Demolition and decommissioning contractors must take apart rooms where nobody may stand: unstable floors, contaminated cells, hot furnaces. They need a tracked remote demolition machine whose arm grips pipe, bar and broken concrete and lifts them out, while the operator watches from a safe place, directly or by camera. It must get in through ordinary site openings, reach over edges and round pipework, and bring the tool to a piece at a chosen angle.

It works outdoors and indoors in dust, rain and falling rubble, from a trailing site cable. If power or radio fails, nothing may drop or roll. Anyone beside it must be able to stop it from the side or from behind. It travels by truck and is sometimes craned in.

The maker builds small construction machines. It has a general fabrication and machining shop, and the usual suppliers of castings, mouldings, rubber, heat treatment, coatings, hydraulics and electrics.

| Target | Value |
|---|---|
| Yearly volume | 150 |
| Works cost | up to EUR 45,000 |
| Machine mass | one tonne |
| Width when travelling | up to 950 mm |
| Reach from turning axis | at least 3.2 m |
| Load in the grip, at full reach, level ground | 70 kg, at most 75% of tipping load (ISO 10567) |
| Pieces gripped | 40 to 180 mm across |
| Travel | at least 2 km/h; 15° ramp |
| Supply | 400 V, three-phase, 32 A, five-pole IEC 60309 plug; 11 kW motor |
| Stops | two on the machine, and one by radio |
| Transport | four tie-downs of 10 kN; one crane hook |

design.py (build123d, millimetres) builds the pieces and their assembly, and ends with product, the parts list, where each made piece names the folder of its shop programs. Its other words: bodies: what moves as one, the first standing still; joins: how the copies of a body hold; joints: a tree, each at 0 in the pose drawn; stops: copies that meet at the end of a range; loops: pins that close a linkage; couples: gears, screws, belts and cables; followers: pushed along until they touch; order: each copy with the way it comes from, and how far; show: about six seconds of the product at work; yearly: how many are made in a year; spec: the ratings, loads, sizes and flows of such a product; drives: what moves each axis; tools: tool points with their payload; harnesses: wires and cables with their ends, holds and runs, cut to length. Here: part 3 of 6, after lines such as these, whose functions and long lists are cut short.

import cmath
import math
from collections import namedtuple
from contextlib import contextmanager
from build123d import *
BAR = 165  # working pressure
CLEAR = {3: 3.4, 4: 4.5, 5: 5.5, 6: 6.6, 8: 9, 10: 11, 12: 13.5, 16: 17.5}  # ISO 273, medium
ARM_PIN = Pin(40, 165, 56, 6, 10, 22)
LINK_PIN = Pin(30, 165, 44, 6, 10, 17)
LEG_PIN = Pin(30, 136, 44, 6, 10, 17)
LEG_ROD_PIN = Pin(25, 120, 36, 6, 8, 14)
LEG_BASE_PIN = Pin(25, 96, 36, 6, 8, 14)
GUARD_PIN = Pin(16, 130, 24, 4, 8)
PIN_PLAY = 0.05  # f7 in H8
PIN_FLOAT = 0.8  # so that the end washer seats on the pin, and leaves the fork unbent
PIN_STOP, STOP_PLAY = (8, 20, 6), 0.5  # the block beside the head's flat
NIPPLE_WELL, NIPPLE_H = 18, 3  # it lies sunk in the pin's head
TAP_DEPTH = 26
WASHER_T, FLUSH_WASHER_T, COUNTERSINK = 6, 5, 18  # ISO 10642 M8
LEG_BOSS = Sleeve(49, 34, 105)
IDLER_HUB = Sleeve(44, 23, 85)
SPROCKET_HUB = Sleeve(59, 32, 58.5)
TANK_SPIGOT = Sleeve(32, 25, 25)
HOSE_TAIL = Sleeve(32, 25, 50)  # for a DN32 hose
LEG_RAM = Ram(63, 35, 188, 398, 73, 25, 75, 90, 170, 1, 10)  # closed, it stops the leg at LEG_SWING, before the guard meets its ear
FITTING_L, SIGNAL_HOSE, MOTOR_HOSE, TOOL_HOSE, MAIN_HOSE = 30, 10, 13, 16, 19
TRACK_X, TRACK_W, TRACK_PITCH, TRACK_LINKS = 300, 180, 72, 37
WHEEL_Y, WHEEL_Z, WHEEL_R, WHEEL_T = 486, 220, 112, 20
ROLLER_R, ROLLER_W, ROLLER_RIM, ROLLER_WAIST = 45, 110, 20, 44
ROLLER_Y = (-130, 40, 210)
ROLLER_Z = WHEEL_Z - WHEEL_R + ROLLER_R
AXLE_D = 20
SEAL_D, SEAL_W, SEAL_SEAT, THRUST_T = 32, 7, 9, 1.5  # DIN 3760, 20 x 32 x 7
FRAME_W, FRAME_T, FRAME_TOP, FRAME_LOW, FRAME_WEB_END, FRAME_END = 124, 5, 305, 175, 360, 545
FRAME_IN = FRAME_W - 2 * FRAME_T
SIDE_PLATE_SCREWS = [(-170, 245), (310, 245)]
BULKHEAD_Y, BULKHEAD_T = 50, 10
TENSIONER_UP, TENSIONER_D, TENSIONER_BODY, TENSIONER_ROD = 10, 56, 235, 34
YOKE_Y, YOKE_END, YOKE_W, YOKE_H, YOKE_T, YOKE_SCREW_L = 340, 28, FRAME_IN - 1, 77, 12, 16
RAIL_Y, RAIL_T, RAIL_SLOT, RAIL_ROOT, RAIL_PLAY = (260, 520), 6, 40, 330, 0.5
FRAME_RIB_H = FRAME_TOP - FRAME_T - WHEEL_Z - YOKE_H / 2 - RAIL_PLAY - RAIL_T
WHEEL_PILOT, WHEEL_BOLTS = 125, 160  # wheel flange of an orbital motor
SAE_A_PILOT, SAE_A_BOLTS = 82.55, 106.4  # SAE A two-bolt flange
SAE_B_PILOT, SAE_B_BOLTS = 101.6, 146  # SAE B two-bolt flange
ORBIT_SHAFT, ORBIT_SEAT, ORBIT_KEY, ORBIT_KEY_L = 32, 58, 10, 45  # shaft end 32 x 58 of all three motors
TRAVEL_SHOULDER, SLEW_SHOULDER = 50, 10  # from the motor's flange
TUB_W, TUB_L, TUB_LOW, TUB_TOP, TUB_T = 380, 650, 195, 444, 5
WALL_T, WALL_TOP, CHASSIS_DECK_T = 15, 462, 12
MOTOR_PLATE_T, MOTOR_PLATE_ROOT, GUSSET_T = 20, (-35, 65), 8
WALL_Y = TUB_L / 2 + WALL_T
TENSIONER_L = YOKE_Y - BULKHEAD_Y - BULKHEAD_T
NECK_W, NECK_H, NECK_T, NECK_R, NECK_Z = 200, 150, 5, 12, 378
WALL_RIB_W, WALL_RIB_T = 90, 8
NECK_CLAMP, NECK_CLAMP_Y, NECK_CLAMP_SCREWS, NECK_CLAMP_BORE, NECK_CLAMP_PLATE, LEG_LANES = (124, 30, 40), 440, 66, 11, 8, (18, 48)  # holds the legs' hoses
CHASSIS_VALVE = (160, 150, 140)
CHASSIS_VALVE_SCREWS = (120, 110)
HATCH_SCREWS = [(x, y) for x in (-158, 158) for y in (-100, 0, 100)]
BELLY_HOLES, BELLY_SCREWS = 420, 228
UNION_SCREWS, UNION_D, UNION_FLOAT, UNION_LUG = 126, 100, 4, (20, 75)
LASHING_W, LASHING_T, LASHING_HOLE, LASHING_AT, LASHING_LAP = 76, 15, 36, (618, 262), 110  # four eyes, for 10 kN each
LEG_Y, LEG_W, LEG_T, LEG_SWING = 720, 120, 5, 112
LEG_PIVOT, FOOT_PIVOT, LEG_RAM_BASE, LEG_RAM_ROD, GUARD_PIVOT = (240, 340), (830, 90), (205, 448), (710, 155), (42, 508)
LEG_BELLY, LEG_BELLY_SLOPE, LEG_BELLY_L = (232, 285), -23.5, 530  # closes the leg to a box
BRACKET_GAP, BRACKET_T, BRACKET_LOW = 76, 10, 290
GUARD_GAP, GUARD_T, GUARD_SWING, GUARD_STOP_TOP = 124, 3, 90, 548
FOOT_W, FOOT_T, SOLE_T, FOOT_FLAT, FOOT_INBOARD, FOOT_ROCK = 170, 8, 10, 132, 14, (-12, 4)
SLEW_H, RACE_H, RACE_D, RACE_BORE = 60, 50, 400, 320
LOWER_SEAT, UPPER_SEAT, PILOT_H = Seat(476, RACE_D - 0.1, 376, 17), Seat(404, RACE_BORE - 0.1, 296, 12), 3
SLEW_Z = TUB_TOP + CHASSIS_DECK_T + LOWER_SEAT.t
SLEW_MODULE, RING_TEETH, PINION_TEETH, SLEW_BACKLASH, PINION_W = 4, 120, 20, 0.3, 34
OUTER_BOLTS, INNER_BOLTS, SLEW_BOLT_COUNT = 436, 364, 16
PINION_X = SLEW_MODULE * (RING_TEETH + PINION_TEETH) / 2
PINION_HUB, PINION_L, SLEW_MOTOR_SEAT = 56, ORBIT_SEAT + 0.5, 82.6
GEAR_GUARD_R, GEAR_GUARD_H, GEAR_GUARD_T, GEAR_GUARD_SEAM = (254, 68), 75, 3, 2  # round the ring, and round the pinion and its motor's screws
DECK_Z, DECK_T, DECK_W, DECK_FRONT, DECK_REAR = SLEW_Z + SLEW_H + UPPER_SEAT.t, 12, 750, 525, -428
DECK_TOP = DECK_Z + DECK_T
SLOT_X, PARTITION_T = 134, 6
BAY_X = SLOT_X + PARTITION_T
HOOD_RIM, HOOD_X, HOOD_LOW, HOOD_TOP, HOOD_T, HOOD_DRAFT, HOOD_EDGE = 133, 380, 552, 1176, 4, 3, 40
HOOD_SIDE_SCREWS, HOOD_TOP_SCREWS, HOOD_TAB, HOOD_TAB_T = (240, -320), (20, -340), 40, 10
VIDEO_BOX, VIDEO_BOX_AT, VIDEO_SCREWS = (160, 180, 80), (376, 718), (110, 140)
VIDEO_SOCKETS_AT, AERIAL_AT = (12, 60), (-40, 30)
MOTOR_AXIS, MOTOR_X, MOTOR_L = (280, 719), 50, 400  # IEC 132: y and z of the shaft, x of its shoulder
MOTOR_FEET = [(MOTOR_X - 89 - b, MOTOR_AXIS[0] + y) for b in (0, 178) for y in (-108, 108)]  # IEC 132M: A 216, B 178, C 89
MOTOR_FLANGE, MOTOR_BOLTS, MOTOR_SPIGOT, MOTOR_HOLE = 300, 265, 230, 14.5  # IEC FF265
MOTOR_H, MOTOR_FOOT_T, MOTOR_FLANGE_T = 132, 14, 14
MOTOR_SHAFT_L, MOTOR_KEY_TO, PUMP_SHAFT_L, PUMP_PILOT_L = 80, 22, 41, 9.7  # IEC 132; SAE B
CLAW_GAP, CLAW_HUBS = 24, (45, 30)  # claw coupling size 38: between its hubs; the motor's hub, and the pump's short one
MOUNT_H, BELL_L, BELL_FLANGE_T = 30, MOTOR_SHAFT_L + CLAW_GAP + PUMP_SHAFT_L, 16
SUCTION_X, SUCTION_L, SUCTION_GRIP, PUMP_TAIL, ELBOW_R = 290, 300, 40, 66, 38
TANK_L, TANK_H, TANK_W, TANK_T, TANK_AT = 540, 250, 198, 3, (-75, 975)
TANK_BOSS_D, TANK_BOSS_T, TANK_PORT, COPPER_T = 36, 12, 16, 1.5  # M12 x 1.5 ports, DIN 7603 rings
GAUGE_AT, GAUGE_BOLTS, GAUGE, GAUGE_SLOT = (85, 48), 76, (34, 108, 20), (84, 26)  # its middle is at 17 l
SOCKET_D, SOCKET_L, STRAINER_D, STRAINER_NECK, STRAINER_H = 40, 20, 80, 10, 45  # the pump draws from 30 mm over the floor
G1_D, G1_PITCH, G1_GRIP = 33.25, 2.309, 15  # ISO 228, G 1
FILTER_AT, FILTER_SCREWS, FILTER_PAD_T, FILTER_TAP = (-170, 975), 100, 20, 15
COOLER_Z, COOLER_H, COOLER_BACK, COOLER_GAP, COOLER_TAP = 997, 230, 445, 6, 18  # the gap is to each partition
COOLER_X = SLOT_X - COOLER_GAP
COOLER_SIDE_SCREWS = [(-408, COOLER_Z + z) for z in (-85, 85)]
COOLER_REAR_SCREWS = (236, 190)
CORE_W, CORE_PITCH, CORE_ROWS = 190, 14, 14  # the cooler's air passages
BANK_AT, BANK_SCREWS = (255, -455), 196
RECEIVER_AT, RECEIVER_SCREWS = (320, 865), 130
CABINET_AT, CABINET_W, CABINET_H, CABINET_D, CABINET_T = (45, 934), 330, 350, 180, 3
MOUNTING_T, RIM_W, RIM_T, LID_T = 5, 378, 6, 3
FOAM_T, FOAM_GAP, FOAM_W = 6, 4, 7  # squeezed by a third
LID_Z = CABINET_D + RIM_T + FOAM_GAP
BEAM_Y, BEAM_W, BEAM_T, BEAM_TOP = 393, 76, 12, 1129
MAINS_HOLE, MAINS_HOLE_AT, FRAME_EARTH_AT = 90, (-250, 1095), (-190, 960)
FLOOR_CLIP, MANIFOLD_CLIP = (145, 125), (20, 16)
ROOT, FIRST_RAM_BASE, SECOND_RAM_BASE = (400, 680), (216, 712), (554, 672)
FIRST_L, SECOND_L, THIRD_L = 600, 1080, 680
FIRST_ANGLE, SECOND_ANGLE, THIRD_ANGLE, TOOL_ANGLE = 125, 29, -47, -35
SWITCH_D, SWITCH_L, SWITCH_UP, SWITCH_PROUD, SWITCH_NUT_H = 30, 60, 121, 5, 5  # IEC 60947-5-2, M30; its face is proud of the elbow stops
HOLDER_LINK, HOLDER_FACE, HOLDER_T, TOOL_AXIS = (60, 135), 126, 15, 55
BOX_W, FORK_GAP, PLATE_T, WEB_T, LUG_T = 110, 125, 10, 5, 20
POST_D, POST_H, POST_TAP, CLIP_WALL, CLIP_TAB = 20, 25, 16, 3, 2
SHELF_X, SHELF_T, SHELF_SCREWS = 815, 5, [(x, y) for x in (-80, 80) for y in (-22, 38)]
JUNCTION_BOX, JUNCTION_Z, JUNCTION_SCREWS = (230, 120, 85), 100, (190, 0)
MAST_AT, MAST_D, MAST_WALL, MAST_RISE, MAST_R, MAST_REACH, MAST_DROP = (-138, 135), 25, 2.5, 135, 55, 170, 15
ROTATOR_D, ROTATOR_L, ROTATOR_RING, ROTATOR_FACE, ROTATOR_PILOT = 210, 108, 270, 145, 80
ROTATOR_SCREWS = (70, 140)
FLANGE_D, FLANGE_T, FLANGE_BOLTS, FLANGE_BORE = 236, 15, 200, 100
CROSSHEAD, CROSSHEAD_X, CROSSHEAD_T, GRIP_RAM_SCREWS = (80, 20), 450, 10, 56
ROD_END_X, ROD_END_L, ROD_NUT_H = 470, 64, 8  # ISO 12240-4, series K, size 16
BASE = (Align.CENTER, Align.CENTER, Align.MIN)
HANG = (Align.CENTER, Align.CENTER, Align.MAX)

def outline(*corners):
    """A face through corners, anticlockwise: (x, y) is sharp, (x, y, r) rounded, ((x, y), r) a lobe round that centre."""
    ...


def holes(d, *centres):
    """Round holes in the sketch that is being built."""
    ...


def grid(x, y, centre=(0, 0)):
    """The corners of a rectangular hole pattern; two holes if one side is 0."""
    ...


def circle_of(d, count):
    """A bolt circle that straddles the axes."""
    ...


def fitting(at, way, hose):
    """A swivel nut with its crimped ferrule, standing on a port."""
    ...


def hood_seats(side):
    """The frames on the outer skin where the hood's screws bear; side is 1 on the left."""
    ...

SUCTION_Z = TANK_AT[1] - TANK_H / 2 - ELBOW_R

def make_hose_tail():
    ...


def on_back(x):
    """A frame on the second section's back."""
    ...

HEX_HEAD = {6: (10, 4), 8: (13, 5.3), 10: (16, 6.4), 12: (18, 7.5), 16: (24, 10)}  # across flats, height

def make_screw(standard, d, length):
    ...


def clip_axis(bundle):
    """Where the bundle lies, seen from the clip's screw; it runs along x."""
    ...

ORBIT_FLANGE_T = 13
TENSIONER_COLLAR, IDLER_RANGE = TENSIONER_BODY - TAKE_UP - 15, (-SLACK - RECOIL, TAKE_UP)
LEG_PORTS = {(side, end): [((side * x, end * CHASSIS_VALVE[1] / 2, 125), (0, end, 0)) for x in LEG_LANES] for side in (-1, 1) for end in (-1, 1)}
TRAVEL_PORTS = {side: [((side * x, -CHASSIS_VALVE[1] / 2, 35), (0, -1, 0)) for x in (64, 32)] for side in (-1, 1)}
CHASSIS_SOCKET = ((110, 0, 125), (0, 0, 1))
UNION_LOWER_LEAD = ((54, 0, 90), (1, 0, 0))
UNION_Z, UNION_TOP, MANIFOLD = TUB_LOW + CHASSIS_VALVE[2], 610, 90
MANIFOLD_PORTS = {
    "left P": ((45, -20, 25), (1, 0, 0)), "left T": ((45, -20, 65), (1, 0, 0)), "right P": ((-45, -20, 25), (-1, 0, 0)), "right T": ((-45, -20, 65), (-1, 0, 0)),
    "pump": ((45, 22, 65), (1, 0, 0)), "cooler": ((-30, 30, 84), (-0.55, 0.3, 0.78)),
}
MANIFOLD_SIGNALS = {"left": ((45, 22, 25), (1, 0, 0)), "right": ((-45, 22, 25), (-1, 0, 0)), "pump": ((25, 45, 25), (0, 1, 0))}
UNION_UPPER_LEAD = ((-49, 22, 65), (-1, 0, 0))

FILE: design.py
BANK_PORTS = {f"{line}{k}": ((38 * (k - 2), 40, z), (0, 1, 0)) for k in (1, 2, 3) for line, z in (("A", 65), ("B", 100))}
BANK_PORTS |= {"P": ((-71, 40, 78), (0, 1, 0)), "T": ((71, 40, 112), (0, 1, 0))}
BANK_SIGNAL, BANK_SOCKET = ((-71, 40, 116), (0, 1, 0)), ((0, 0, 215), (0, 0, 1))


def make_chassis_valve():
    width, length, height = CHASSIS_VALVE
    with BuildPart() as valve:
        Box(width, length, height, align=BASE)
        with Locations([Pos(0, y, z) * Rot(0, 90, 0) for y in (-48, 0, 48) for z in (28, 72)]):
            Cylinder(18, width + 110)  # solenoids
        with Locations((CHASSIS_SOCKET[0][0] - 3, 0, CHASSIS_SOCKET[0][2])):
            Box(56, 120, 28, align=HANG)  # bus driver
        add([fitting(*port, LEG_RAM.hose) for pair in LEG_PORTS.values() for port in pair])
        add([fitting(*port, MOTOR_HOSE) for pair in TRAVEL_PORTS.values() for port in pair])
        with Locations(grid(*CHASSIS_VALVE_SCREWS) + [(*screw, height) for screw in circle_of(UNION_SCREWS, 4)]):
            Hole(4, 16)
    return valve.part


def make_rotary_union():
    height = DECK_Z - UNION_Z - 11
    with BuildPart() as union:
        Cylinder(UNION_D / 2, height, align=BASE)
        Cylinder(73, 12, align=BASE)
        with Locations(circle_of(UNION_SCREWS, 4)):
            Hole(CLEAR[8] / 2)
        with Locations(Plane(origin=UNION_LOWER_LEAD[0], z_dir=UNION_LOWER_LEAD[1])):
            Cylinder(7, 8, align=HANG)
        with Locations((0, 0, height)):
            Hole(30.05, height - 20)
        with Locations((0, 0, 40)):
            Cylinder(38.05, 10.1, mode=Mode.SUBTRACT)
    return union.part


def make_rotary_union_spool():
    """Runs in the union's own bearings and floats in the turret's deck, which only takes its lug round."""
    deck, top = DECK_Z - UNION_Z, UNION_TOP - UNION_Z
    with BuildPart() as spool:
        with Locations((0, 0, deck - 10)):
            Cylinder(30, deck - 32, align=HANG)
            Cylinder(UNION_D / 2, top - deck + 10, align=BASE)
        with Locations((0, 0, 40)):
            Cylinder(38, 10)
        with Locations((0, 0, deck + DECK_T / 2)):
            Box(*UNION_LUG, DECK_T + 2 * UNION_FLOAT, align=(Align.CENTER, Align.MAX, Align.CENTER))
        with Locations([(*screw, top) for screw in grid(0, 64)]):
            Hole(5, TAP_DEPTH)
    return spool.part


def make_union_manifold():
    with BuildPart() as manifold:
        Box(MANIFOLD, MANIFOLD, MANIFOLD, align=BASE)
        add([fitting(*port, MAIN_HOSE) for port in MANIFOLD_PORTS.values()])
        add([fitting(*port, SIGNAL_HOSE) for port in MANIFOLD_SIGNALS.values()])
        with Locations(Plane(origin=UNION_UPPER_LEAD[0], z_dir=UNION_UPPER_LEAD[1])):
            Cylinder(7, 8, align=HANG)
        with Locations(grid(0, 64)):
            Hole(CLEAR[10] / 2)
        with Locations((*MANIFOLD_CLIP, MANIFOLD)):
            Hole(3, 12)
    return manifold.part


def make_valve_bank():
    with BuildPart() as bank:
        Box(BANK_SCREWS + 22, 40, 10, align=BASE)
        Box(160, 72, 124, align=BASE)
        with GridLocations(38, 0, 3, 1):
            Box(36, 80, 130, align=BASE)  # spool sections
            Box(32, 60, 195, align=BASE)  # their proportional actuators
        with GridLocations(142, 0, 2, 1):
            Box(28, 80, 136, align=BASE)  # inlet with relief valve, end plate
        with BuildSketch(Plane.XZ.offset(40)):
            with Locations([(x, z) for name, ((x, _, z), _) in BANK_PORTS.items() if name[0] in "AB"]):
                RegularPolygon(11, 6)  # port relief valves, with refill checks
        extrude(amount=12)
        with Locations(BANK_SOCKET[0]):
            Box(112, 50, 22, align=HANG)  # bus driver
        add([fitting(*port, MAIN_HOSE) for port in BANK_PORTS.values()])
        add(fitting(*BANK_SIGNAL, SIGNAL_HOSE))
        with Locations(grid(BANK_SCREWS, 0)):
            Hole(CLEAR[8] / 2)
    return bank.part


MOTOR_ENTRY = ((0, 196, -300), (0, 1, 0))
PUMP_OUTLET, PUMP_SIGNAL, PUMP_LEAK = ((-60, 0, 60), (-1, 0, 0)), ((-60, 0, 140), (-1, 0, 0)), ((-50, 50, 45), (-0.85, 0.53, 0))
LEAK_ELBOW = ((-9, 0, 14), (-1, 0, 0))
PUMP_INLET = (0, SUCTION_Z - MOTOR_AXIS[1], SUCTION_X - MOTOR_X - BELL_L)


def make_electric_motor():
    """Flange at z = 0, shaft along +z, y up."""
    feet = [(y - MOTOR_AXIS[0], x - MOTOR_X) for x, y in MOTOR_FEET]
    with BuildPart() as motor:
        with BuildSketch(Plane.XY.offset(-60)):
            Circle(108)
            with PolarLocations(112, 30):
                Rectangle(28, 4)
        extrude(amount=-270)
        Cylinder(104, MOTOR_L - 10, align=HANG)
        with Locations((0, 0, -MOTOR_L)):
            Cylinder(127, 70, align=BASE)  # fan cowl
        fillet(motor.edges().group_by(Axis.Z)[0], 18)
        Cylinder(MOTOR_FLANGE / 2, MOTOR_FLANGE_T, align=HANG)
        Cylinder(MOTOR_SPIGOT / 2, 4, align=BASE)
        with Locations(circle_of(MOTOR_BOLTS, 4)):
            Hole(MOTOR_HOLE / 2, MOTOR_FLANGE_T)
        with Locations((0, 144, -270)):
            Box(110, 84, 110)  # terminal box
        with Locations(Plane(origin=MOTOR_ENTRY[0], z_dir=MOTOR_ENTRY[1])):
            Cylinder(14, 12, align=HANG)
        with Locations([(x, 0, z) for x, z in feet]):
            Box(30, 2 * MOTOR_H, 34, mode=Mode.SUBTRACT)  # room for the foot bolts
        with Locations((0, MOTOR_FOOT_T / 2 - MOTOR_H, (feet[0][1] + feet[-1][1]) / 2)):
            Box(252, MOTOR_FOOT_T, 216)
        with BuildSketch(Plane.XZ.offset(MOTOR_H)):
            with Locations(feet):
                Circle(6)
        extrude(amount=-MOTOR_FOOT_T, mode=Mode.SUBTRACT)
        Hole(19.05, MOTOR_L - 40)
        with Locations((0, 0, -190)):
            Cylinder(65.5, 200.2, mode=Mode.SUBTRACT)
    return motor.part


def make_motor_rotor():
    with BuildPart() as rotor:
        with Locations((0, 0, MOTOR_SHAFT_L)):
            Cylinder(19, MOTOR_L + 35, align=HANG)
            Box(MOTOR_KEY_TO, 10, 70, align=(Align.MIN, Align.CENTER, Align.MAX))
        with Locations((0, 0, -190)):
            Cylinder(65, 200)
    return rotor.part


def make_bell_housing():
    with BuildPart() as bell:
        with BuildSketch(Plane.XZ):
            Polygon((MOTOR_SPIGOT / 2, 0), (MOTOR_FLANGE / 2, 0), (MOTOR_FLANGE / 2, BELL_FLANGE_T), (112, BELL_FLANGE_T), (92, BELL_L), (SAE_B_PILOT / 2, BELL_L),
                    (SAE_B_PILOT / 2, BELL_L - 20), (88, BELL_L - 20), (105, 6), (MOTOR_SPIGOT / 2, 6), align=None)
        revolve(axis=Axis.Z)
        with Locations(circle_of(MOTOR_BOLTS, 4)):
            Hole(CLEAR[12] / 2)
        with Locations(grid(0, SAE_B_BOLTS)):
            Hole(6)
    return bell.part


CLAW_SCREW = Pos(MOTOR_KEY_TO, 0, MOTOR_SHAFT_L - 30) * Rot(0, 90, 0)  # where its set screw bears on the motor's key


def make_pump_coupling():
    motor_hub, pump_hub = CLAW_HUBS
    with BuildPart() as coupling:
        with Locations((0, 0, MOTOR_SHAFT_L)):
            Cylinder(40, motor_hub, align=HANG)
            Cylinder(40, CLAW_GAP + pump_hub, align=BASE)
            Box(MOTOR_KEY_TO + 0.3, 10, motor_hub, align=(Align.MIN, Align.CENTER, Align.MAX), mode=Mode.SUBTRACT)
        with Locations(CLAW_SCREW):
            Cylinder(4, 20, align=BASE, mode=Mode.SUBTRACT)
        with Locations((0, 0, MOTOR_SHAFT_L + CLAW_GAP)):
            Cylinder(19, motor_hub + CLAW_GAP, align=HANG, mode=Mode.SUBTRACT)  # the spider is open in its middle
            Cylinder(11.1, pump_hub, align=BASE, mode=Mode.SUBTRACT)
            Box(14.3, 6.35, pump_hub, align=(Align.MIN, Align.CENTER, Align.MIN), mode=Mode.SUBTRACT)
    return coupling.part


def make_piston_pump():
    """SAE B flange at z = 0, body along +z, inlet up."""
    tail = make_hose_tail()
    with BuildPart() as pump:
        with BuildSketch():
            RectangleRounded(120, 120, 34)
        extrude(amount=170)
        with BuildSketch():
            add(outline(((0, -SAE_B_BOLTS / 2), 15), ((1, 0), 62), ((0, SAE_B_BOLTS / 2), 15), ((-1, 0), 62)))
            holes(CLEAR[12], *grid(0, SAE_B_BOLTS))
        extrude(amount=14)
        Cylinder(SAE_B_PILOT / 2, PUMP_PILOT_L, align=HANG)
        with Locations((78, 0, 120)):
            Box(40, 50, 90)  # load-sensing regulator
        with Locations(Pos(*PUMP_INLET) * Pos(0, -8)):
            Box(44, 58, 44)  # inlet elbow
        with Locations(Pos(*PUMP_INLET) * Pos(HOSE_TAIL.length - PUMP_TAIL, 0) * Rot(0, -90, 0)):
            add(tail)
            Cylinder(HOSE_TAIL.bore / 2, 56, mode=Mode.SUBTRACT)
        with Locations(Pos(*PUMP_INLET) * Rot(90, 0, 0)):
            Cylinder(HOSE_TAIL.bore / 2, 40, align=BASE, mode=Mode.SUBTRACT)
        add([fitting(*PUMP_OUTLET, MAIN_HOSE), fitting(*PUMP_SIGNAL, SIGNAL_HOSE), fitting(*PUMP_LEAK, MOTOR_HOSE)])
        Hole(11.15, 130)
        with Locations((0, 0, 75)):
            Cylinder(42.5, 70.2, mode=Mode.SUBTRACT)
    return pump.part


def make_pump_shaft():
    with BuildPart() as shaft:
        with Locations((0, 0, -PUMP_SHAFT_L)):
            Cylinder(11.1, 165, align=BASE)
            Box(14, 6.35, 30, align=(Align.MIN, Align.CENTER, Align.MIN))
        with Locations((0, 0, 75)):
            Cylinder(42, 70)  # cylinder block
    return shaft.part


def make_motor_mount():
    with BuildPart() as mount:
        Cylinder(22, MOUNT_H, align=BASE)
        Cylinder(5, 11, align=HANG)
        with Locations((0, 0, MOUNT_H)):
            Hole(5, 13)
    return mount.part


def make_suction_hose():
    with BuildPart() as hose:
        Cylinder(21, SUCTION_L, align=BASE)
        Hole(HOSE_TAIL.outside / 2)
    return hose.part


def make_filler_cap():
    with BuildPart() as cap:
        Cylinder(32, 32, align=BASE)
        fillet(cap.edges().group_by(Axis.Z)[-1], 6)
        Hole(TANK_SPIGOT.outside / 2, 16)
    return cap.part


SENSOR_SOCKET = ((0, -16, 26), (0, -1, 0))


def make_oil_sensor():
    with BuildPart() as sensor:
        Cylinder(6, 12, align=HANG)
        Cylinder(4, 70, align=HANG)
        Cylinder(10, 36, align=BASE)
        with Locations(Plane(origin=SENSOR_SOCKET[0], z_dir=SENSOR_SOCKET[1])):
            Cylinder(7, 16, align=HANG)  # the head turns, so that the socket looks down
        with BuildSketch():
            RegularPolygon(11, 6)
        extrude(amount=10)
    return sensor.part


def make_suction_strainer():
    with BuildPart() as strainer:
        with BuildSketch():
            RegularPolygon(20.5, 6, major_radius=False)
        extrude(amount=STRAINER_NECK)
        Cylinder(G1_D / 2, G1_GRIP, align=HANG)
        with Locations((0, 0, STRAINER_NECK + STRAINER_H / 2)):
            Cylinder(STRAINER_D / 2, STRAINER_H)
            Cylinder(STRAINER_D / 2 - 2, STRAINER_H - 4, mode=Mode.SUBTRACT)
            with PolarLocations(STRAINER_D / 2, 8):
                Box(16, 24, STRAINER_H - 10, mode=Mode.SUBTRACT)
        Cylinder(HOSE_TAIL.bore / 2, 2 * G1_GRIP, mode=Mode.SUBTRACT)
    return strainer.part


def make_level_gauge():
    width, height, depth = GAUGE
    with BuildPart() as gauge:
        with BuildSketch():
            RectangleRounded(width, height, 8)
            holes(12.2, *grid(0, GAUGE_BOLTS))
        extrude(amount=depth)
        with BuildSketch(Plane.XY.offset(depth)):
            SlotOverall(GAUGE_BOLTS - 26, 16, rotation=90)  # the glass
        extrude(amount=-2, mode=Mode.SUBTRACT)
    return gauge.part


GAUGE_BOLT_L = GAUGE[2] + TANK_T + TANK_BOSS_T


def make_gauge_bolt():
    with BuildPart() as bolt:
        add(make_screw("ISO4017", 12, GAUGE_BOLT_L))
        Cylinder(2.5, GAUGE_BOLT_L, align=HANG, mode=Mode.SUBTRACT)
        with Locations(Pos(0, 0, -GAUGE[2] / 2) * Rot(90, 0, 0)):
            Hole(1.5)
    return bolt.part


def make_drain_plug():
    with BuildPart() as plug:
        Cylinder(6, 12, align=HANG)
        Cylinder(8.5, 3, align=BASE)
        with BuildSketch(Plane.XY.offset(3)):
            RegularPolygon(3, 6, major_radius=False)
        extrude(amount=-7, mode=Mode.SUBTRACT)
    return plug.part


def make_leak_oil_elbow():
    with BuildPart() as elbow:
        Cylinder(6, 12, align=HANG)
        Box(18, 18, 24, align=BASE)
        add(fitting(*LEAK_ELBOW, MOTOR_HOSE))
    return elbow.part


FILTER_INLET = ((-38, 0, 30), (-1, 0, 0))


def make_return_filter():
    """The bowl, under z = 0, lies in the tank."""
    with BuildPart() as unit:
        Cylinder(35, 170, align=HANG)
        Cylinder(40, 44, align=BASE)
        with BuildSketch():
            add(outline(((0, -FILTER_SCREWS / 2), 10), ((1, 0), 43), ((0, FILTER_SCREWS / 2), 10), ((-1, 0), 43)))
            holes(CLEAR[8], *grid(0, FILTER_SCREWS))
        extrude(amount=10)
        add(fitting(*FILTER_INLET, MAIN_HOSE))
    return unit.part


COOLER_D = 65
COOLER_PORTS = [((side * 113, -COOLER_D, FILTER_AT[1] - COOLER_Z), (0, -1, 0)) for side in (-1, 1)]

FAN_LEAD = ((-80, -COOLER_D - 50, -85), (0, -1, 0))


def make_oil_cooler():
    """Its back lies at y = 0; the fan blows aft through the core."""
    with BuildPart() as cooler:
        Box(2 * COOLER_X, COOLER_D, COOLER_H, align=(Align.CENTER, Align.MAX, Align.CENTER))
        with BuildSketch(Plane.XZ):
            with GridLocations(0, CORE_PITCH, 1, CORE_ROWS):
                Rectangle(CORE_W, CORE_PITCH / 2)
        extrude(amount=COOLER_D, mode=Mode.SUBTRACT)
        with BuildSketch(Plane.XZ.offset(COOLER_D)):
            Rectangle(198, 204)
            Circle(92, mode=Mode.SUBTRACT)
            Circle(34)
            with PolarLocations(62, 7):
                Rectangle(68, 5, rotation=15)
        extrude(amount=50)
        add([fitting(*port, MAIN_HOSE) for port in COOLER_PORTS])
        with Locations([Pos(x, 0, z) * Rot(90, 0, 0) for x, z in grid(*COOLER_REAR_SCREWS)]):
            Hole(4, 16)
        with Locations([Pos(side * COOLER_X, -x - COOLER_BACK, z - COOLER_Z) * Rot(0, 90, 0) for x, z in COOLER_SIDE_SCREWS for side in (-1, 1)]):
            Hole(4, COOLER_TAP)
    return cooler.part


# ---------------------------------------------------------------- bought: electrics and cameras

ISOLATOR, STARTER, SUPPLY = (60, 60, 90), (100, 60, 110), (120, 44, 110)
PANEL_FOOT_T, LAMP_D = 5.5, 36
RECEIVER = (100, 70, 40)
LAMP_LEAD, RECEIVER_SOCKET = ((0, -22, 0), (0, 0, -1)), ((-25, 0, RECEIVER[2]), (0, 0, 1))
VIDEO_SOCKETS = [((*at, 0), (0, 0, -1)) for at in grid(28, 0, VIDEO_SOCKETS_AT)]
N_THREAD, N_PITCH, N_SOCKET_L, N_GRIP = 15.9, 1.06, 18, 10  # type N coaxial socket, 5/8-24
JUNCTION_SOCKETS = {"arm": ((-JUNCTION_BOX[0] / 2, 25, 30), (-1, 0, 0)), "tool": ((JUNCTION_BOX[0] / 2, 0, 45), (1, 0, 0)), "camera": ((-45, -35, 0), (0, 0, -1)),
                    "elbow": ((-JUNCTION_BOX[0] / 2, 42, 53), (-1, 0, 0))}


def panel_unit(size, screws):
    """A housing with two feet for M4 screws."""
    with BuildPart() as unit:
        Box(*size, align=BASE)
        chamfer(unit.edges().group_by(Axis.Z)[-1].filter_by(Axis.Y), 12)
        Box(24, screws + 14, PANEL_FOOT_T, align=BASE)
        with Locations(grid(0, screws)):
            Hole(CLEAR[4] / 2)
    return unit.part


def make_main_switch():
    with BuildPart() as switch:
        add(panel_unit(ISOLATOR, 76))
        collar = LID_Z - FOAM_GAP - CABINET_T - MOUNTING_T
        Cylinder(12, collar, align=BASE)
        with Locations((0, 0, collar)):
            Cylinder(32, 6, align=HANG)
            Cylinder(23, 15, align=BASE)
            Box(10, 42, 33, align=BASE)
    return switch.part


def make_motor_starter():
    return panel_unit(STARTER, 76)


def make_power_supply():
    return panel_unit(SUPPLY, 60)


def make_stop_button():
    with BuildPart() as button:
        with Locations((0, 0, 18)):
            Cylinder(20, 14, align=BASE)
        fillet(button.edges().group_by(Axis.Z)[-1], 8)
        Cylinder(14.5, 18, align=BASE)
        Cylinder(11, 14, align=HANG)
        Cylinder(10, 44, align=HANG)
    return button.part


def make_elbow_switch():
    """Its sensing face lies at z = 0."""
    with BuildPart() as switch:
        Cylinder(SWITCH_D / 2, SWITCH_L - 8, align=BASE)
        Cylinder(6, SWITCH_L, align=BASE)
    return switch.part


def make_radio_receiver():
    with BuildPart() as receiver:
        Box(*RECEIVER, align=BASE)
        fillet(receiver.edges().filter_by(Axis.Z), 8)
        Box(RECEIVER_SCREWS + 16, 30, 6, align=BASE)
        with Locations((25, 0, 0)):
            Cylinder(5, 150, align=BASE)  # aerial
        with Locations(grid(RECEIVER_SCREWS, 0)):
            Hole(CLEAR[6] / 2)
    return receiver.part


def make_work_lamp():
    with BuildPart() as lamp:
        with BuildSketch():
            RectangleRounded(124, 84, 26)
        extrude(amount=LAMP_D)
        Box(156, 24, 14, align=BASE)
        with Locations(grid(140, 0)):
            Hole(3, 11)
    return lamp.part


def make_lamp_lens():
    with BuildPart() as lens:
        with BuildSketch():
            RectangleRounded(120, 80, 24)
        extrude(amount=10)
        fillet(lens.edges().group_by(Axis.Z)[-1], 8)
    return lens.part


def enclosure(size, screws):
    """A die-cast box with its lid's seam and screws, fixed from behind."""
    length, width, height = size
    with BuildPart() as box:
        Box(*size, align=BASE)
        fillet(box.edges().filter_by(Axis.Z), 10)
        fillet(box.edges().group_by(Axis.Z)[-1], 4)
        with BuildSketch(Plane.XY.offset(height - 20)):
            Rectangle(length + 2, width + 2)
            RectangleRounded(length - 3, width - 3, 9, mode=Mode.SUBTRACT)
        extrude(amount=1.5, mode=Mode.SUBTRACT)
        with Locations([(*corner, height) for corner in grid(length - 26, width - 26)]):
            Hole(4.5, 3)
        with Locations(grid(*screws)):
            Hole(3, 12)
    return box.part


def make_video_box():
    with BuildPart() as box:
        add(enclosure(VIDEO_BOX, VIDEO_SCREWS))
        with Locations(AERIAL_AT):
            Cylinder(N_THREAD / 2, N_SOCKET_L, align=HANG)
    return box.part


def make_video_aerial():
    """An angled whip, which stands above the steel grille under the plastic hood"""
    with BuildPart() as aerial:
        Cylinder(10, 28, align=HANG)
        with Locations(Pos(0, 0, -20) * Rot(-90, 0, 0)):
            Cylinder(5, 180, align=BASE)
        Hole(N_THREAD / 2, N_GRIP)
    return aerial.part


def make_junction_box():
    return enclosure(JUNCTION_BOX, JUNCTION_SCREWS)


CAMERA_R, CAMERA_H, CAMERA_NECK = 58, 85, 16


def make_camera_housing():
    """Hangs on the mast's end, which lies at z = 0."""
    with BuildPart() as housing:
        Cylinder(CAMERA_R, CAMERA_H, align=HANG)
        fillet(housing.edges().group_by(Axis.Z)[-1], 34)
        Cylinder(MAST_D / 2 + 8, CAMERA_NECK, align=BASE)
        Cylinder(MAST_D / 2 + 0.1, CAMERA_NECK, align=BASE, mode=Mode.SUBTRACT)
        with Locations(Pos(0, 0, CAMERA_NECK / 2) * Rot(0, 90, 0)):
            Cylinder(3, 30, align=BASE, mode=Mode.SUBTRACT)
    return housing.part


def make_camera_dome():
    with BuildPart() as dome:
        Sphere(CAMERA_R - 6)
        split(bisect_by=Plane.XY, keep=Keep.BOTTOM)
    return dome.part


def make_mains_plug():
    """IEC 60309 plug, 32 A, five poles; it hangs from its cord grip at z = 0."""
    with BuildPart() as plug:
        with BuildSketch(Plane.XZ):
            Polygon((0, 0), (0, -135), (36, -135), (36, -95), (22, -35), (18, -30), (16, 0), align=None)
        revolve(axis=Axis.Z)
        with BuildSketch(Plane.XY.offset(-135)):
            Circle(31.5)
            Circle(28, mode=Mode.SUBTRACT)
            with PolarLocations(15, 5, 270):
                Circle(3)
        extrude(amount=-46)
        with Locations((0, 38, -130)):
            Box(16, 12, 10)  # the coupler's lid latches behind this lug
    return plug.part


HINGE_Z, HINGE_LEAF_T = 7, 4


def make_flap_hinge():
    """The fixed leaf with the pin; the axis is x, and the hood lies HINGE_Z under it."""
    with BuildPart() as leaf:
        with Locations((0, -17, -HINGE_Z)):
            Box(60, 32, HINGE_LEAF_T, align=BASE)
        with Locations(Plane.YZ):
            Cylinder(6, 60)
            Cylinder(7.5, 30.2, mode=Mode.SUBTRACT)
            Cylinder(2.5, 60)
        with Locations(grid(40, 0, (0, -24))):
            Hole(2)
    return leaf.part


def make_flap_hinge_leaf():
    with BuildPart() as leaf:
        with BuildSketch(Plane.XY.offset(2.5 - HINGE_Z)):
            Polygon((-15, 0), (15, 0), (15, 9), (30, 9), (30, 33), (-30, 33), (-30, 9), (-15, 9), align=None)
            holes(4, *grid(40, 0, (0, 24)))
        extrude(amount=HINGE_LEAF_T)
        with Locations(Plane.YZ):
            Cylinder(6, 30)
            Cylinder(2.52, 30, mode=Mode.SUBTRACT)
    return leaf.part


# ---------------------------------------------------------------- bought: rotator and grip cylinder

TOOL_PORTS = [((-43, 133, z), (-0.8, 0.6, 0)) for z in (42, 74)]
TOOL_SOCKET = ((0, 150, 58), (0, 1, 0))
GRIP_RAM_L, GRIP_BORE, GRIP_ROD, GRIP_STROKE, FEED_PORTS = 105, 40, 22, (-25, 11), 50
GRIP_RAM_BASE = ROTATOR_FACE + 12
GRIP_RAM_X = GRIP_RAM_BASE + GRIP_RAM_L


def make_rotator():
    with BuildPart() as stator:
        Cylinder(ROTATOR_D / 2, ROTATOR_L, align=BASE)
        Cylinder(ROTATOR_PILOT / 2, 8, align=HANG)
        with Locations((0, 90, 58)):
            Box(90, 36, 70)
        with Locations((0, 0, ROTATOR_L)):
            Hole(60.05, 70)
        with Locations((0, 0, 75)):
            Cylinder(80.05, 30.1, mode=Mode.SUBTRACT)
        with Locations(grid(*ROTATOR_SCREWS)):
            Hole(8, 28)
    return stator.part


def make_rotator_valve():
    with BuildPart() as valve:
        with Locations((0, 129, 58)):
            Box(86, 42, 66)
            Cylinder(16, 80, rotation=(0, 90, 0), align=BASE)  # solenoid
        add([fitting(*port, TOOL_HOSE) for port in TOOL_PORTS])
    return valve.part


def make_rotator_flange():
    with BuildPart() as rotor:
        with Locations((0, 0, ROTATOR_FACE)):
            Cylinder(ROTATOR_RING / 2, ROTATOR_FACE - ROTATOR_L - 1, align=HANG)
        chamfer(rotor.edges().filter_by(GeomType.CIRCLE), 3)
        with Locations((0, 0, ROTATOR_FACE)):
            Cylinder(FLANGE_BORE / 2, GRIP_RAM_BASE - ROTATOR_FACE, align=BASE)
            Cylinder(60, 105, align=HANG)
        with Locations((0, 0, 75)):
            Cylinder(80, 30)
        with BuildSketch(Plane.XY.offset(ROTATOR_L + 1)):
            with PolarLocations((ROTATOR_D + ROTATOR_RING) / 4, 12):
                RegularPolygon(HEX_HEAD[10][0] / 2, 6, major_radius=False)  # the bolts of its bearing ring
        extrude(amount=-HEX_HEAD[10][1])
        with Locations([(*bolt, ROTATOR_FACE) for bolt in circle_of(FLANGE_BOLTS, 8)]):
            Hole(5, TAP_DEPTH)
        with Locations([(*port, GRIP_RAM_BASE) for port in grid(FEED_PORTS, 0)]):
            Hole(2.5, 11)  # the two oil passages
        with Locations([(*screw, GRIP_RAM_BASE) for screw in grid(GRIP_RAM_SCREWS, GRIP_RAM_SCREWS)]):
            Hole(4, 20)
    return rotor.part


def make_grip_cylinder():
    """Its front lies at z = 0; its base is screwed onto the rotator's face, where the O-rings of its two ports seal."""
    with BuildPart() as block:
        Box(72, 72, GRIP_RAM_L, align=HANG)
        fillet(block.edges().filter_by(Axis.Z), 6)
        Cylinder(20, 12, align=BASE)
        with Locations([(*port, -GRIP_RAM_L) for port in grid(FEED_PORTS, 0)]):
            Hole(2.5, 8)
        with Locations((0, 0, -60 + GRIP_STROKE[0] - 10)):
            Cylinder(GRIP_BORE / 2, GRIP_STROKE[1] - GRIP_STROKE[0] + 20, align=BASE, mode=Mode.SUBTRACT)
        Hole(GRIP_ROD / 2 + 0.05, 60)
        with Locations(grid(GRIP_RAM_SCREWS, GRIP_RAM_SCREWS)):
            Hole(CLEAR[8] / 2)
    return block.part


GRIP_SHOULDER, GRIP_THREAD = ROD_END_X - ROD_END_L - ROD_NUT_H - 5 - GRIP_RAM_X, 37


def make_grip_cylinder_rod():
    with BuildPart() as rod:
        with Locations((0, 0, -60)):
            Cylinder(GRIP_BORE / 2 - 0.05, 20)
            Cylinder(GRIP_ROD / 2, GRIP_SHOULDER + 60, align=BASE)
        with Locations((0, 0, GRIP_SHOULDER)):
            Cylinder(8, GRIP_THREAD, align=BASE)
    return rod.part


# ---------------------------------------------------------------- fitting the machine together
# put() notes each copy's place, body and joins, in the order in which the fitter adds them.

places, bodies, joins, order, joints, loops, couples, drives, followers = {}, {"chassis": []}, [], [], [], [], [], [], []
stops, screw_sizes, benches = [], {}, [order]
X, Y, Z = Vector(1, 0, 0), Vector(0, 1, 0), Vector(0, 0, 1)
OVER = Rot(180, 0, 0)


def point(frame, *at):
    return (frame * Pos(*at)).position


def way(frame, direction=Z):
    return point(frame, *direction) - frame.position


def numbers(vector):
    return [round(value, 4) for value in vector]


def frame_of(copy):
    piece, _, number = copy.rpartition("-")
    return places[piece][int(number) - 1]


def step(names, path):
    """path: the moves that take it from its place to the outside."""
    if isinstance(path, Vector):
        return {"put": names, "from": numbers(path.normalized()), "travel": round(path.length)}
    if isinstance(path, str):
        return {"put": names, "in_place": path}
    return {"put": names, "path": [numbers(move) for move in path]} if path else {"put": names}


def put(piece, body, place, path=None, unit=False, **joined):
    """Adds a copy. unit: it is part of the bought unit before it. weld=, press=, glue=: what it is joined to."""
    places.setdefault(piece, []).append(place)
    copy = f"{piece}-{len(places[piece])}"
    bodies.setdefault(body, []).append(copy)
    for kind, others in joined.items():
        joins.extend([copy, other, kind] for other in ([others] if isinstance(others, str) else others))
    if unit:
        benches[-1][-1]["put"].append(copy)
    else:
        benches[-1].append(step([copy], path))
    return copy


@contextmanager
def group(name, path):
    """What is put inside this block is built on a bench, and goes in as one."""
    benches.append([])
    yield
    steps = benches.pop()
    benches[-1] += [{"group": name, "steps": steps}, step(["@" + name], path)]


def screws(piece, size, body, frame, pattern=((0, 0),), path=None):
    """Screws that bear on the frame's xy plane. The machine shakes: all that touch no plastic go in with thread lock."""
    screw_sizes[piece] = size
    return [put(piece, body, frame * Pos(*at), path or way(frame) * (size[2] + 10), unit=k > 0) for k, at in enumerate(pattern)]


def faces(frame, width):
    """The two outward frames on the faces of something that is width wide."""
    return frame * Pos(0, 0, width / 2), frame * Pos(0, 0, -width / 2) * OVER


def pair(piece, body, frame, gap, t, **joined):
    """Two plates of one outline, either side of a gap."""
    return [put(piece, body, frame * Pos(0, 0, z), way(frame) * out * 80, **joined) for z, out in ((gap / 2, 1), (-gap / 2 - t, -1))]


def collars(piece, body, frame, width, plates):
    return [put(piece, body, face, way(face) * 30, weld=plate) for face, plate in zip(faces(frame, width), plates)]


BUSH_FOR = {44: "Arm bush", 34: "Link bush", 23: "Wheel bush"}


def bushes(body, seat, size):
    for face in faces(frame_of(seat), size.length):
        put(BUSH_FOR[size.bore], body, face, way(face) * 40, press=seat)


def seal_wheel(body, hub, length):
    """Bushes, lip seals and thrust washers of a roller or idler."""
    bushes(body, hub, IDLER_HUB._replace(length=length - 2 * SEAL_SEAT))
    for face in faces(frame_of(hub), length):
        put("Wheel seal", body, face * OVER, way(face) * 20, press=hub)
        put("Wheel thrust washer", body, face, way(face) * 20)


END_WASHERS = {40: ("Large end washer", WASHER_T), 30: ("End washer", WASHER_T), 25: ("Flush washer", FLUSH_WASHER_T), 20: ("Flush washer", FLUSH_WASHER_T), 16: ("Small end washer", 4)}
PIN_SCREWS = {40: ("Pin bolt, thread lock", ("ISO4017", 10, 25)), 25: ("Flush screw, thread lock", ("ISO10642", 8, 25)), 16: ("Small pin bolt, thread lock", ("ISO4017", 8, 20))}
PIN_SCREWS[20] = PIN_SCREWS[25]


def end_washer(d, body, face):
    washer, t = END_WASHERS[d]
    put(washer, body, face, way(face) * 15)
    screws(*PIN_SCREWS.get(d, PIN_SCREWS[40]), body, face * Pos(0, 0, t))


def pin(piece, size, body, frame):
    """A headed pin through a fork, kept in by an end washer and its screw."""
    put(piece, body, frame * Pos(0, 0, -size.grip / 2), way(frame) * -(size.grip + 70))
    end_washer(size.d, body, frame * Pos(0, 0, size.grip / 2 + PIN_FLOAT))
    if size.flat:
        put("Grease nipple", body, frame * Pos(0, 0, NIPPLE_H - size.grip / 2 - size.head_t) * OVER, way(frame) * -15)


def pin_stop(size, body, frame, plate):
    """Keeps the pin from turning in its fork, so that the bushes take the wear."""
    put("Pin stop", body, frame * Pos(size.flat + STOP_PLAY + PIN_STOP[0] / 2, 0, -size.grip / 2) * OVER, way(frame) * -20, weld=plate)


earths = {}  # studs, by what they earth


def earth_points(plate, **seats):
    earths.update({name: put("Earth stud", "turret", seat, way(seat) * 30, weld=plate) for name, seat in seats.items()})
    for seat in seats.values():
        put("Earth lock washer", "turret", seat * Pos(0, 0, 5), way(seat) * 30)
        put("Earth nut", "turret", seat * Pos(0, 0, 6.6), way(seat) * 30)


def hinge(name, on, moves, frame, span=None, **words):
    joints.append({"name": name, "type": "hinge", "on": on, "moves": moves, "at": numbers(frame.position), "axis": numbers(way(frame)), **({"range": list(span)} if span else {}), **words})


def drive(joint, by, rated, peak, speed, **words):
    """Load-holding valves are the brake of each cylinder; each hydraulic motor has a spring-applied disc brake."""
    drives.append({"joint": joint, "by": list(by), "rated": round(rated), "peak": round(peak), "speed": speed, "brake": True, **words})


def push(ram):
    return math.pi / 4 * ram.bore**2 * BAR / 10


def pull(ram):
    return math.pi / 4 * (ram.bore**2 - ram.rod**2) * BAR / 10


def cylinder(piece, name, ram, on, base, moves, eye, path):
    """A cylinder between the pin at the frame base, on one body, and that at eye, on the other."""
    reach = eye.position - base.position
    frame, out = Plane(base.position, reach, way(base)).location, reach.length - ram.closed
    barrel = put(piece, name + " barrel", frame, path)
    rod = put(piece + " rod", name + " rod", frame * Pos(out, 0), unit=True)
    hinge(name + " cylinder swing", on, name + " barrel", base)
    joints.append({"name": name + " cylinder", "type": "slide", "on": name + " barrel", "moves": name + " rod", "at": numbers(eye.position), "axis": numbers(reach.normalized()), "range": [round(-out, 1), round(ram.stroke - out, 1)]})
    loops.append({"between": [name + " rod", moves], "at": numbers(eye.position), "axis": numbers(way(base))})
    return barrel, rod


def clip(bundle, body, face):
    """Screws a clip on, and gives the hold that it offers a harness."""
    copy = put(f"Hose clip {bundle}", body, face, way(face) * 40)
    screws("Clip screw", ("ISO4762", 6, 12), body, face * Pos(0, 0, CLIP_TAB))
    return {"by": copy, "at": numbers(point(face, *clip_axis(bundle))), "along": numbers(way(face, X))}


SIDE = Plane((0, 0, 0), -Y, -X).location
TRACKS = {side: Plane((side * TRACK_X, 0, 0), Y, X).location for side in (-1, 1)}
CORNERS = {(side, end): Plane((0, end * LEG_Y, 0), X * side, Y * -side).location for end in (-1, 1) for side in (-1, 1)}
SIDE_NAME, END_NAME = {-1: "right", 1: "left"}, {-1: "front", 1: "rear"}
FIRST = SIDE * Pos(*ROOT) * Rot(0, 0, FIRST_ANGLE)
SECOND = FIRST * Pos(FIRST_L, 0) * Rot(0, 0, SECOND_ANGLE - FIRST_ANGLE)
THIRD = SECOND * Pos(SECOND_L, 0) * Rot(0, 0, THIRD_ANGLE - SECOND_ANGLE)
HOLDER = THIRD * Pos(THIRD_L, 0) * Rot(0, 0, TOOL_ANGLE - THIRD_ANGLE)
TOOL = HOLDER * Pos(HOLDER_FACE, TOOL_AXIS) * Rot(-90, 0, 0)
AXIAL = TOOL * Plane.YZ.location
SHELF = SECOND * on_back(SHELF_X) * Pos(0, 0, POST_H)
MOTOR = Plane((MOTOR_X, *MOTOR_AXIS), Y, X).location
TANK = SIDE * Pos(*TANK_AT, -BAY_X - 5)
CABINET = SIDE * Pos(*CABINET_AT, BAY_X)
MOTOR_PLATE_X = TRACK_X - FRAME_W / 2 - MOTOR_PLATE_T - 2


def leg_pin_frame(side, end, at):
    """The leg's pivot lies in line with the track, so its pin goes in from outside; the other pins' screws face outward."""
    return CORNERS[side, end] * Pos(*at) * (OVER if (side == end) != (at == LEG_PIVOT) else Pos())


def weld_chassis():
    body, walls = "chassis", {}
    ends = {end: Plane((0, 0, 0), X * -end, Y * end).location for end in (-1, 1)}
    tub = put("Chassis tub", body, Pos())
    for end, frame in ends.items():
        stiffener = put("Wall rib", body, Pos(0, end * (TUB_L - WALL_RIB_W) / 2, NECK_Z - NECK_H / 2 - WALL_RIB_T), Z * 200, weld=tub)
        walls[end] = put("Chassis wall", body, frame * Pos(0, 0, TUB_L / 2), Y * end * 50, weld=[tub, stiffener])
    deck = put("Chassis deck", body, Pos(0, 0, TUB_TOP), Z * 50, weld=[tub, *walls.values()])
    put("Lower slew seat", body, Pos(0, 0, SLEW_Z - LOWER_SEAT.t), Z * 50, weld=deck)
    for side, track in TRACKS.items():
        with group(SIDE_NAME[side] + " track frame", X * side * 50):
            top = put("Track frame top", body, track * Pos((FRAME_WEB_END - WALL_Y) / 2, FRAME_TOP) * Rot(90, 0, 0))
            bulkhead = put("Track bulkhead", body, track * Pos(BULKHEAD_Y, WHEEL_Z) * Rot(0, 90, 0), Z * -50, weld=top)
            seats = [Pos(end * (WALL_Y - WALL_T / 2) - WALL_T / 2, FRAME_TOP - FRAME_T - FRAME_RIB_H / 2) for end in ends]
            ribs = [put("Track frame rib", body, track * seat * Rot(0, 90, 0), Z * -50, weld=top) for seat in seats]
            plates = pair("Track frame side", body, track, FRAME_IN, FRAME_T, weld=[top, bulkhead, *ribs])
            for up, welds in ((1, [*plates, ribs[1]]), (-1, plates)):
                put("Idler rail", body, track * Pos(0, WHEEL_Z + up * (YOKE_H / 2 + RAIL_PLAY)) * Rot(-90 * up, 0, 0), Y * 300, weld=welds)
        joins.extend([plates[side > 0], wall, "weld"] for wall in walls.values())
        carrier = put("Travel motor plate", body, Plane((side * MOTOR_PLATE_X - MOTOR_PLATE_T * (side < 0), -WHEEL_Y, WHEEL_Z), Y, X).location, Y * -50, weld=walls[-1])
        for z in (MOTOR_PLATE_ROOT[0] + GUSSET_T, MOTOR_PLATE_ROOT[1] - 2 * GUSSET_T):
            put("Travel motor gusset", body, Pos(side * MOTOR_PLATE_X, -WALL_Y, WHEEL_Z + z) * Rot(0, 0, 225 - 45 * side), Vector(-side, -1) * 50, weld=[carrier, walls[-1]])
    bosses = []
    for end, frame in ends.items():
        out, middle = Y * end * 120, frame * Pos(0, 0, LEG_Y)
        neck = put("Chassis neck", body, frame * Pos(0, NECK_Z, WALL_Y), out, weld=walls[end])
        pair("Lashing eye", body, SIDE * Pos(-end * LASHING_AT[0], LASHING_AT[1]), NECK_W, LASHING_T, weld=neck)
        for side in (-1, 1):  # they go in through the neck's open end
            put("Lashing backing", body, Pos(side * (NECK_W / 2 - NECK_T), end * LASHING_AT[0], NECK_Z) * Rot(0, -90 * side, 0), out, weld=neck)
        with group(END_NAME[end] + " leg bracket", out):  # its bosses are bored while it is a unit that the mill takes; the seam to the neck lies 115 mm from them
            inner = put("Inner bracket plate", body, middle * Pos(0, 0, -BRACKET_GAP / 2 - BRACKET_T), weld=neck)
            floor = put("Bracket floor", body, middle * Pos(0, BRACKET_LOW + 6) * Rot(-90, 0, 0), out, weld=inner)
            rib = put("Bracket rib", body, middle * Pos(-4, BRACKET_LOW + 14 + 85) * Plane.YZ.location, out, weld=[inner, floor])
            bosses += [put("Leg boss", body, CORNERS[side, end] * Pos(*LEG_PIVOT), out, weld=inner) for side in (-1, 1)]
            tubes = [put("Guard boss", body, CORNERS[side, end] * Pos(*GUARD_PIVOT), out, weld=inner) for side in (-1, 1)]
            put("Outer bracket plate", body, middle * Pos(0, 0, BRACKET_GAP / 2), out, weld=[floor, rib, *bosses[-2:], *tubes])
            for side in (-1, 1):
                pin_stop(LEG_BASE_PIN, body, leg_pin_frame(side, end, LEG_RAM_BASE), inner)
    for boss in bosses:
        bushes(body, boss, LEG_BOSS)
    hatch = Pos(0, 0, TUB_LOW - TUB_T)
    with group("chassis valve", Z * -160):
        put("Valve hatch", body, hatch)
        put("Chassis valve", body, Pos(0, 0, TUB_LOW), Z * 50)
        screws("Bolt M8x16, thread lock", ("ISO4017", 8, 16), body, hatch * OVER, grid(*CHASSIS_VALVE_SCREWS))
    screws("Bolt M6x12", ("ISO4017", 6, 12), body, hatch * OVER, HATCH_SCREWS)
    for end in ends:
        under = Pos(0, end * NECK_CLAMP_Y, NECK_Z - NECK_H / 2)
        put("Leg hose clamp", body, under * Pos(0, 0, NECK_T), [Z * 20, Y * end * (BELLY_HOLES / 2 - NECK_CLAMP_Y), Z * -200])
        screws("Cap screw M6x45", ("ISO4762", 6, 45), body, under * OVER, grid(NECK_CLAMP_SCREWS, 0))


def fit_outrigger(side, end):
    corner, name = CORNERS[side, end], f"{END_NAME[end]} {SIDE_NAME[side]}"
    leg, foot, guard = name + " leg", name + " foot", name + " guard"
    ram = cylinder("Leg cylinder", leg, LEG_RAM, "chassis", corner * Pos(*LEG_RAM_BASE), leg, corner * Pos(*LEG_RAM_ROD), Z * 250)
    pin("Leg base pin", LEG_BASE_PIN, "chassis", leg_pin_frame(side, end, LEG_RAM_BASE))
    with group(leg, way(frame_of(ram[0]), X) * 650):  # it slides over its cylinder
        shell = put("Leg back", leg, corner)
        sides = pair("Leg side", leg, corner, LEG_W - 2 * LEG_T, LEG_T, weld=shell)
        for pivot in (LEG_PIVOT, FOOT_PIVOT):
            rings = collars("Leg collar", leg, corner * Pos(*pivot), LEG_W, sides)
            pin_stop(LEG_PIN, leg, leg_pin_frame(side, end, pivot), rings[(side != end) != (pivot == LEG_PIVOT)])
        for face, wall in zip(faces(corner * Pos(*LEG_RAM_ROD), LEG_W - 2 * LEG_T), sides):
            put("Leg doubler", leg, face * OVER, way(face) * -30, weld=wall)
        belly = corner * Pos(*LEG_BELLY) * Rot(0, 0, LEG_BELLY_SLOPE) * Pos(LEG_BELLY_L / 2, 0) * Rot(-90, 0, 0)
        put("Leg belly", leg, belly, way(belly) * -60, weld=sides)
        pin_stop(LEG_ROD_PIN, leg, leg_pin_frame(side, end, LEG_RAM_ROD), sides[side != end])
    pin("Leg pin", LEG_PIN, leg, leg_pin_frame(side, end, LEG_PIVOT))
    pin("Leg rod pin", LEG_ROD_PIN, leg, leg_pin_frame(side, end, LEG_RAM_ROD))
    ankle = corner * Pos(*FOOT_PIVOT)
    with group(foot, Z * -150):
        plate = put("Foot plate", foot, ankle * Pos(-FOOT_INBOARD, SOLE_T - FOOT_PIVOT[1]))
        lugs = pair("Foot lug", foot, ankle, BRACKET_GAP, FOOT_T, weld=plate)
        bushes(foot, put("Leg boss", foot, ankle, way(ankle) * 150, weld=lugs), LEG_BOSS)
        put("Foot sole", foot, ankle * Pos(-FOOT_INBOARD, -FOOT_PIVOT[1]) * Rot(-90, 0, 0), Z * -30, glue=plate)
    pin("Leg pin", LEG_PIN, leg, leg_pin_frame(side, end, FOOT_PIVOT))
    with group(guard, Z * 200):
        back = put("Leg guard back", guard, corner)
        pair("Leg guard cheek", guard, corner, GUARD_GAP, GUARD_T, weld=back)
    pin("Guard pin", GUARD_PIN, guard, leg_pin_frame(side, end, GUARD_PIVOT))
    hinge(leg, "chassis", leg, corner * Pos(*LEG_PIVOT), (0, LEG_SWING))
    hinge(foot, leg, foot, ankle, FOOT_ROCK, holds_by="load", after={leg: 30})
    stops.extend({"joint": foot, "at": at, "between": met} for at, met in zip(FOOT_ROCK, ([plate, sides[0]], [lugs[0], shell])))
    hinge(guard, "chassis", guard, corner * Pos(*GUARD_PIVOT), (0, GUARD_SWING))
    stops.append({"joint": guard, "at": GUARD_SWING, "between": [back, f"Outer bracket plate-{1 + (end > 0)}"]})
    followers.append({"joint": guard, "between": [back, shell], "toward": -1})
    drive(leg, ram, push(LEG_RAM) * 0.076, push(LEG_RAM) * 0.113, 25)


def fit_track(side):
    track, name, out = TRACKS[side], SIDE_NAME[side], X * side
    sprocket, idler, yoke = name + " sprocket", name + " idler", name + " idler yoke"
    axle, seat, wheels = track * Pos(WHEEL_Y, WHEEL_Z), track * Pos(BULKHEAD_Y + BULKHEAD_T, WHEEL_Z + TENSIONER_UP), {}
    with group(name + " tensioner", Y * 500):
        crosspiece = put("Idler yoke", yoke, track * Pos(YOKE_Y, WHEEL_Z) * Rot(0, 90, 0))
        pair("Yoke arm", yoke, axle, YOKE_W - 2 * YOKE_T, YOKE_T, weld=crosspiece)
        tensioner = [put("Track tensioner", "chassis", seat, Y * -40), put("Track tensioner rod", yoke, seat, unit=True)]
        screws("Cap screw M12x30", ("ISO4762", 12, 30), yoke, seat * Plane.YZ.offset(TENSIONER_L + YOKE_T).location)
        with group(idler, Y * 200):
            hub = put("Idler hub", idler, axle)
            wheels[idler] = put("Idler", idler, axle * Pos(0, 0, -WHEEL_T / 2), X * 80, weld=hub)
            seal_wheel(idler, hub, IDLER_HUB.length)
        put("Idler axle", yoke, axle, X * 130)
        screws("Axle set screw, thread lock", ("ISO4026", 6, YOKE_SCREW_L), yoke, axle * Plane.YZ.offset((AXLE_D - PIN_PLAY) / 2 + YOKE_SCREW_L).location, grid(0, YOKE_W - YOKE_T))
    screws("Cap screw M12x25", ("ISO4762", 12, 25), "chassis", seat * Plane.ZY.offset(BULKHEAD_T).location)
    mount = Plane((side * MOTOR_PLATE_X, -WHEEL_Y, WHEEL_Z), Y, out).location
    motor = put("Travel motor", "chassis", mount, [out * -(TRAVEL_SHOULDER + ORBIT_SEAT + 2), Z * -180]), put("Travel motor shaft", sprocket, mount, unit=True)
    for x, y in circle_of(WHEEL_BOLTS, 4):
        screws("Cap screw M12x30", ("ISO4762", 12, 30), "chassis", mount * Pos(x, y, -ORBIT_FLANGE_T) * OVER, path=[out * -35, way(mount, Y) * 4 * y])
    with group(sprocket, out * 150):
        hub = put("Sprocket hub", sprocket, mount * Pos(0, 0, TRAVEL_SHOULDER + SPROCKET_HUB.length / 2))
        teeth = put("Sprocket", sprocket, track * Pos(-WHEEL_Y, WHEEL_Z, -WHEEL_T / 2), out * 60, weld=hub)
    end_washer(30, sprocket, mount * Pos(0, 0, TRAVEL_SHOULDER + SPROCKET_HUB.length))
    hinge(name + " track", "chassis", sprocket, track * Pos(-WHEEL_Y, WHEEL_Z))
    drive(name + " track", motor, 450, 560, 350)
    joints.append({"name": name + " idler recoil", "type": "slide", "on": "chassis", "moves": yoke, "at": numbers(point(seat, TENSIONER_BODY, 0)), "axis": numbers(Y), "range": list(IDLER_RANGE), "holds_by": tensioner})
    hinge(idler, yoke, idler, axle)
    for k, y in enumerate(ROLLER_Y, 1):
        roller, axle = f"{name} roller {k}", track * Pos(y, ROLLER_Z)
        with group(roller, Z * -100):
            wheels[roller] = put("Track roller", roller, axle)
            seal_wheel(roller, wheels[roller], ROLLER_W)
            put("Track axle", "chassis", axle, X * 130)
        for face in faces(axle, FRAME_W):
            screws(*PIN_SCREWS[40], "chassis", face)
        hinge(roller, "chassis", roller, axle)
    belt = put("Rubber track", "chassis", track * Pos(0, WHEEL_Z), "wound")
    couples.extend({"follows": body, "drive": name + " track", "between": [wheel, teeth], "belt": belt} for body, wheel in wheels.items())
    put("Track side plate", "chassis", track * Pos(0, 0, side * (FRAME_W / 2 + 1.5) - 1.5), out * 60)
    for y, z in SIDE_PLATE_SCREWS:
        screws("Side plate screw", ("ISO7380", 5, 8), "chassis", Plane((side * (TRACK_X + FRAME_W / 2 + 3), y, z), Y, out).location)


HOOD_SCREWS = {side: [SIDE * seat for seat in hood_seats(side)] for side in (-1, 1)}


def fit_turret():
    body, top = "turret", Pos(0, 0, DECK_TOP)
    put("Rotary union", "chassis", Pos(0, 0, UNION_Z), Z * 200)
    put("Rotary union spool", body, Pos(0, 0, UNION_Z), unit=True)
    for at in circle_of(UNION_SCREWS, 4):
        screws("Cap screw M8x25", ("ISO4762", 8, 25), "chassis", Pos(*at, UNION_Z + 12), path=[Z * 100, Vector(at), Z * 200])
    race = put("Slew outer race", "chassis", Pos(0, 0, SLEW_Z), Z * 200)
    put("Slew inner race", body, Pos(0, 0, SLEW_Z), unit=True)
    screws("Cap screw M12x55", ("ISO4762", 12, 55), "chassis", Pos(0, 0, SLEW_Z + RACE_H - 13), circle_of(OUTER_BOLTS, SLEW_BOLT_COUNT))
    with group("turret frame", Z * 150):
        deck = put("Turret deck", body, Pos(0, 0, DECK_Z))
        put("Upper slew seat", body, Pos(0, 0, DECK_Z) * OVER, Z * -50, weld=deck)
        lugs = pair("Root lug", body, SIDE, FORK_GAP, LUG_T, weld=deck)
        for size, frame in ((ARM_PIN, SIDE * Pos(*ROOT)), (LINK_PIN, SIDE * Pos(*FIRST_RAM_BASE)), (LINK_PIN, SIDE * Pos(*SECOND_RAM_BASE))):
            pin_stop(size, body, frame, lugs[1])
        for side, name in SIDE_NAME.items():
            wall = put(name.title() + " partition", body, SIDE * Pos(0, 0, SLOT_X if side < 0 else -BAY_X), Z * 50, weld=deck)
            put(name.title() + " grille", body, Pos(), X * side * 60, weld=[deck, wall])
            for k, seat in enumerate(HOOD_SCREWS[side]):
                put("Hood tab", body, seat * Pos(0, 0, -HOOD_T - HOOD_TAB_T), X * side * 60, weld=deck if k < len(HOOD_SIDE_SCREWS) else wall)
        put("Guide beam", body, Pos(0, BEAM_Y, BEAM_TOP - BEAM_T), Y * 100, weld=["Right partition-1", "Left partition-1"])
        put("Gear guard", body, Pos(0, 0, DECK_Z - GEAR_GUARD_H / 2), Z * -50, weld=deck)  # stitched on once the seat is faced
        earth_points("Right partition-1", frame=SIDE * Pos(*FRAME_EARTH_AT, BAY_X))
        mount = Plane((PINION_X, 0, DECK_TOP), -Y, -Z).location
        motor = put("Slew motor", body, mount, Z * 200), put("Slew motor shaft", "slew pinion", mount, unit=True)
        screws("Cap screw M12x25", ("ISO4762", 12, 25), body, mount * Pos(0, 0, -ORBIT_FLANGE_T) * OVER, grid(0, SAE_A_BOLTS))
        pinion = put("Slew pinion", "slew pinion", mount * Pos(0, 0, SLEW_SHOULDER), Z * -90)
        end_washer(30, "slew pinion", mount * Pos(0, 0, SLEW_SHOULDER + PINION_L))
    for x, y in circle_of(INNER_BOLTS, SLEW_BOLT_COUNT):
        screws("Cap screw M12x45", ("ISO4762", 12, 45), body, top * Pos(x, y), path=[Z * 280, X * 2 * x] if abs(x) > BAY_X else Z * 700)
    put("Union manifold", body, Pos(0, 0, UNION_TOP), Z * 600)
    screws("Cap screw M10x110", ("ISO4762", 10, 110), body, Pos(0, 0, UNION_TOP + MANIFOLD), grid(0, 64))
    clips["manifold"] = clip(13, body, Pos(*MANIFOLD_CLIP, UNION_TOP + MANIFOLD))
    for side in SIDE_NAME:
        put("Edge trim", body, SIDE * Pos(0, 0, -side * (SLOT_X + PARTITION_T / 2)), X * side * 30)
    hinge("slew", "chassis", body, Pos(0, 0, SLEW_Z + SLEW_H / 2))
    hinge("slew pinion", body, "slew pinion", Pos(PINION_X, 0, DECK_TOP))
    couples.append({"follows": "slew pinion", "drive": "slew", "ratio": RING_TEETH / PINION_TEETH, "between": [pinion, race]})
    drive("slew", motor, 1700, 2100, 36)


clips = {}  # by their place in the run


def post(body, plate, frame, width, side):
    """A tapped post on the right (-1) or left (1) plate of an arm section; gives the frame on its top."""
    face = faces(frame, width)[side > 0]
    put("Clip post", body, face, way(face) * 40, weld=plate[side > 0])
    return face * Pos(0, 0, POST_H) * Rot(0, 0, 180 * (side > 0))
